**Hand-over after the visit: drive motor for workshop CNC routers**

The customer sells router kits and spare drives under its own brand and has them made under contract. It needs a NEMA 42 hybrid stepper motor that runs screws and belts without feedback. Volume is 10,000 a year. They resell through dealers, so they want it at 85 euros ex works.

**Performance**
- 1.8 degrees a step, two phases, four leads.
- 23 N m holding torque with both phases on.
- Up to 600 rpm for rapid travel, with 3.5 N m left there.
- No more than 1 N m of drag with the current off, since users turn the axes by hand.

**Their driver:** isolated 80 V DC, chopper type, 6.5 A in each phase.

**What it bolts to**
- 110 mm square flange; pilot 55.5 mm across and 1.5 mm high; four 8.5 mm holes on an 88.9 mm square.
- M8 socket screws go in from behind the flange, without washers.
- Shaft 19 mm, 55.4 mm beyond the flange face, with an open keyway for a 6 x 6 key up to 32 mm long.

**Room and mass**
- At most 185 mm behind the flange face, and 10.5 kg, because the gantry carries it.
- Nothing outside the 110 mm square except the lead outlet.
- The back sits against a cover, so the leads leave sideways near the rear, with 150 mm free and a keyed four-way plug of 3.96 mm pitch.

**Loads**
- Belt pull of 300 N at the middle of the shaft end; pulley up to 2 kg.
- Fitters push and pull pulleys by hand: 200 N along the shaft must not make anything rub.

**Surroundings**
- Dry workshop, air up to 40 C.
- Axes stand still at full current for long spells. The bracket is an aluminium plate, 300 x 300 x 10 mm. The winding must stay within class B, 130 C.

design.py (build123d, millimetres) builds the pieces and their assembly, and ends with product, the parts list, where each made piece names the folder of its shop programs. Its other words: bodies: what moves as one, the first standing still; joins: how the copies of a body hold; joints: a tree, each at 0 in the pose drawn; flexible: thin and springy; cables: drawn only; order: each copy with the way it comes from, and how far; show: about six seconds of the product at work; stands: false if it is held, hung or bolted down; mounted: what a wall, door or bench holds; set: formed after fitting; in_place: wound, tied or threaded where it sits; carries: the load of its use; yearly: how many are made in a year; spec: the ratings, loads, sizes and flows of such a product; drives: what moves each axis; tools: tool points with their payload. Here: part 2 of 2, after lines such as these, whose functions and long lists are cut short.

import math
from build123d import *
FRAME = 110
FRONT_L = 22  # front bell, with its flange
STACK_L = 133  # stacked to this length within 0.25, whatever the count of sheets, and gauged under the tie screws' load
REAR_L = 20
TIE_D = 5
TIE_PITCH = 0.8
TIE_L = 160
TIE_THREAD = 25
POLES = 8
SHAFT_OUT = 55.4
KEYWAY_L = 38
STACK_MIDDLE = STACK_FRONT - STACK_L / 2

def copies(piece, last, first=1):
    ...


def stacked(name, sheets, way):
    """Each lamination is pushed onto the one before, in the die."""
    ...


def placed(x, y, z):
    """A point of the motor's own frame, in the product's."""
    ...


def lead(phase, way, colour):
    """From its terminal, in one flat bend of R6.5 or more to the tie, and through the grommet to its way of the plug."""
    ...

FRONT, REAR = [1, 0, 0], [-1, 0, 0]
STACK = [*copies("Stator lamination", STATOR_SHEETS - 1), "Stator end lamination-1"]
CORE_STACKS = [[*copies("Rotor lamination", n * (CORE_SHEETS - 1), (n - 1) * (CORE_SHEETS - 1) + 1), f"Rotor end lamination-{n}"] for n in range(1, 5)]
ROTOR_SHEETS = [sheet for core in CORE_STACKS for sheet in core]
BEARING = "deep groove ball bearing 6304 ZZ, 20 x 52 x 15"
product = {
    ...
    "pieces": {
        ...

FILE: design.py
        "Bearing outer ring": {"bought": BEARING, "material": "bearing steel 100Cr6", "finish": "steel", "grams": 102},
        "Bearing shield": {"bought": BEARING, "material": "steel DC01", "finish": "brass", "grams": 2},
        "Circlip": {"bought": "bore circlip DIN 472 52 x 2, groove 55 x 2.15", "material": "spring steel", "finish": "blackened spring steel", "grams": 8.8},
        "Wave washer": {"bought": "wave spring washer for a 52 mm bearing bore, 51.6 x 43.5 x 0.6, 3 waves, 100 N", "material": "spring steel", "finish": "bright steel", "grams": 2.9, "flexible": True},
        "Shim": {"bought": "shim ring 42 x 52 x 0.5, steel, DIN 988", "material": "steel strip, cold rolled", "finish": "steel", "grams": 2.8},
        "Spring washer": {"bought": "spring lock washer M5, DIN 127 B, 5.1 x 9.2 x 1.2", "material": "spring steel", "finish": "zinc steel", "grams": 0.4},
        "Tie screw": {"bought": f"cross-recessed pan head screw M{TIE_D} x {TIE_L}, JIS B 1111, class 4.8", "material": "zinc steel", "finish": "zinc steel", "grams": 25.5,
                      "threads": [{"male": True, "d": TIE_D, "pitch": TIE_PITCH, "from": [0, 0, TIE_THREAD - TIE_L], "to": [0, 0, -TIE_L]}]},
    },
    "bodies": {
        "stator": ["Front bell-1"],
        "rotor": ["Shaft-1", *ROTOR_SHEETS, *copies("Magnet", 2), *copies("Bearing inner ring", 2)],
    },
    "joins": [
        # The die presses each sheet's pegs into the next; the winding's varnish and the rotor's adhesive then bond the stacks. Only the bond is listed
        *([a, b, "glue"] for stack in (STACK, *CORE_STACKS) for a, b in zip(stack, stack[1:])),
        *([sheet, "Shaft-1", "press"] for core in CORE_STACKS for sheet in (core[0], core[-1])),
        *([ring, "Shaft-1", "press"] for ring in copies("Bearing inner ring", 2)),
        ["Circlip-1", "Front bell-1", "snap"],
        ["Magnet-1", CORE_STACKS[0][0], "glue"], ["Magnet-1", CORE_STACKS[1][0], "glue"],
        [CORE_STACKS[1][-1], CORE_STACKS[2][0], "glue"],
        ["Magnet-2", CORE_STACKS[2][-1], "glue"], ["Magnet-2", CORE_STACKS[3][-1], "glue"],
        *([coil, insulator, "glue"] for coil in copies("Coil", POLES) for insulator in ("End insulator-1", "Terminal insulator-1")),  # the winding's varnish
        ["Terminal insulator-1", "Connection board-1", "stake"],
        *([part, "Connection board-1", "solder"] for part in (*copies("Coil", POLES), *copies("Lead terminal", 4))),
        *([label, "Rear bell-1", "glue"] for label in copies("Warning label", 2)),
    ],
    "joints": [{"name": "shaft", "type": "hinge", "on": "stator", "moves": "rotor", "at": placed(0, 0, STACK_MIDDLE), "axis": FRONT}],
    # Direct drive, 200 steps a turn. With both phases at 6.5 A it holds 25 N m cold and 24 hot; without current, 0.7.
    # It pulls about 16 N m in slow steps, and 4 at 600 rpm on 80 V. Rated and peak are holding torques, and all sheets and coils make them
    "drives": [{"joint": "shaft", "by": ["Stator lamination-100", "Rotor lamination-26"], "rated": 24, "peak": 25, "speed": 3600, "brake": False}],
    "tools": [{"on": "Shaft-1", "at": placed(0, 0, SHAFT_OUT - KEYWAY_L / 2), "payload_kg": 2}],
    # Supply: the machine's two-phase chopper driver, in its cabinet; two H-bridges on an isolated, fused 80 V DC, each set to 6.5 A. Its stop circuit cuts that supply.
    # Phase A, 0.88 ohm, 5.7 V at rest: plug way 3, red lead, board, coils 1, 3, 5 and 7 in series, green lead, way 2.
    # Phase B, 0.88 ohm, 5.7 V at rest: plug way 4, yellow lead, board, coils 2, 4, 6 and 8 in series, blue lead, way 1.
    # Leads (AWG 18), terminals and plug bear 7 A. There is no brake, encoder, sensor or fan.
    # It is for an isolated supply of 80 V DC at most, and so has no earth lead. It must not run on a driver fed straight from the mains.
    # Heat, class B (130 C): 6.5 A in both phases lose 74 W cold and 106 W hot. The rating needs a metal bracket, such as an aluminium plate 300 x 300 x 10, with which the body sheds 1.7 W/K:
    # in air of 40 C the case then reaches about 102 C and the winding 128 C. On a poorer bracket, set the driver to half the current at rest.
    "cables": [lead("B-", 1, "blue"), lead("A-", 2, "green"), lead("A+", 3, "red"), lead("B+", 4, "yellow")],
    "order": [
        stacked("stack", STACK, FRONT),
        {"group": "board", "steps": [{"put": ["Connection board-1"]}, {"put": copies("Lead terminal", 4), "from": REAR, "travel": 5}]},  # crimped on the leads, then soldered
        {"group": "wound stator", "steps": [
            {"put": ["@stack"]},
            {"put": copies("Slot liner", POLES), "from": FRONT, "travel": STACK_L + 5},
            {"put": ["End insulator-1"], "from": FRONT, "travel": 10},
            {"put": ["Terminal insulator-1"], "from": REAR, "travel": 10},
            *({"put": [coil], "in_place": "wound"} for coil in copies("Coil", POLES)),
            {"put": ["@board"], "from": REAR, "travel": 10},  # the pegs enter first; they are staked, and the coil ends soldered
            {"put": ["Grommet-1"], "from": REAR, "travel": 10},  # threaded on the leads, which are then tied
            {"put": ["Cable tie-1"], "in_place": "tied"}]},
        # The stator is varnished and its bore ground now.
        *(stacked(f"core {n + 1}", core, REAR if n in (1, 2) else FRONT) for n, core in enumerate(CORE_STACKS)),
        # Each core is wetted with adhesive and pressed on by a ram that backs its whole face, while a comb keeps the teeth in line.
        # The ram stops a glue line short of the magnet, which so bears none of its force.
        {"group": "rotor", "steps": [
            {"put": ["Shaft-1"]},
            *({"put": [part], "from": REAR, "travel": 150} for part in ("@core 1", "Magnet-1", "@core 2", "@core 3", "Magnet-2", "@core 4")),
            # The bare rotor is ground, washed, and magnetised in two close, opposed coils (R40, 240 kA-turns each). Neodymium keeps its strength outside the stator.
            {"put": ["Bearing inner ring-2", "Bearing outer ring-2", *copies("Bearing shield", 4, 3)], "from": REAR, "travel": 20}]},
        {"group": "rear end", "steps": [
            {"put": ["Rear bell-1"]},
            {"put": ["Shim-1"], "from": FRONT, "travel": 25},  # 0.5 thick, to spare the aluminium
            {"put": ["Wave washer-1"], "from": FRONT, "travel": 25}]},  # grease keeps both in the pocket
        {"put": ["Front bell-1"]},
        {"put": ["Bearing inner ring-1", "Bearing outer ring-1", *copies("Bearing shield", 2)], "from": REAR, "travel": 25},
        {"put": ["Circlip-1"], "from": REAR, "travel": 10},
        {"put": ["@rotor"], "from": REAR, "travel": 90},  # a sleeve backs the inner ring through the lip
        # A fixture holds the live rotor by its output end and, through the stator, by its rear centre hole; the stator rides over it on a slide.
        {"put": ["@wound stator"], "from": REAR, "travel": 165},
        {"put": ["@rear end"], "from": REAR, "travel": 25},
        *({"group": f"screw {n}", "steps": [{"put": [f"Tie screw-{n}"]}, {"put": [f"Spring washer-{n}"], "from": REAR, "travel": TIE_L + 5}]} for n in range(1, 5)),
        *({"put": [f"@screw {n}"], "from": FRONT, "travel": TIE_L + 10} for n in (1, 3, 2, 4)),
        {"put": ["Warning label-1"], "from": [0, 0, 1], "travel": 20},
        {"put": ["Warning label-2"], "from": [0, -1, 0], "travel": 20},
        {"put": ["Plug-1"], "from": [0, 0, 1], "travel": 20},  # crimped on
    ],
    "show": [{"move": {"shaft": 90}, "seconds": 0.8}, {"move": {"shaft": 180}, "seconds": 0.8}, {"move": {"shaft": 900}, "seconds": 2.4, "steady": True}, {"move": {"shaft": 0}, "seconds": 2}],
    "stands": False,
    "mounted": ["Front bell-1"],
    "carries": [{"on": ["Shaft-1"], "newtons": 300}],
    "spec": {"grams": 10000,
             "size": [FRONT_L + STACK_L + REAR_L + SHAFT_OUT, None, FRAME], "volts": 80, "watts": 106,
             "mates": [["Front bell-1", "NEMA 42"]], "loads": [{"joint": "shaft", "newton_metres": 23}]},
}
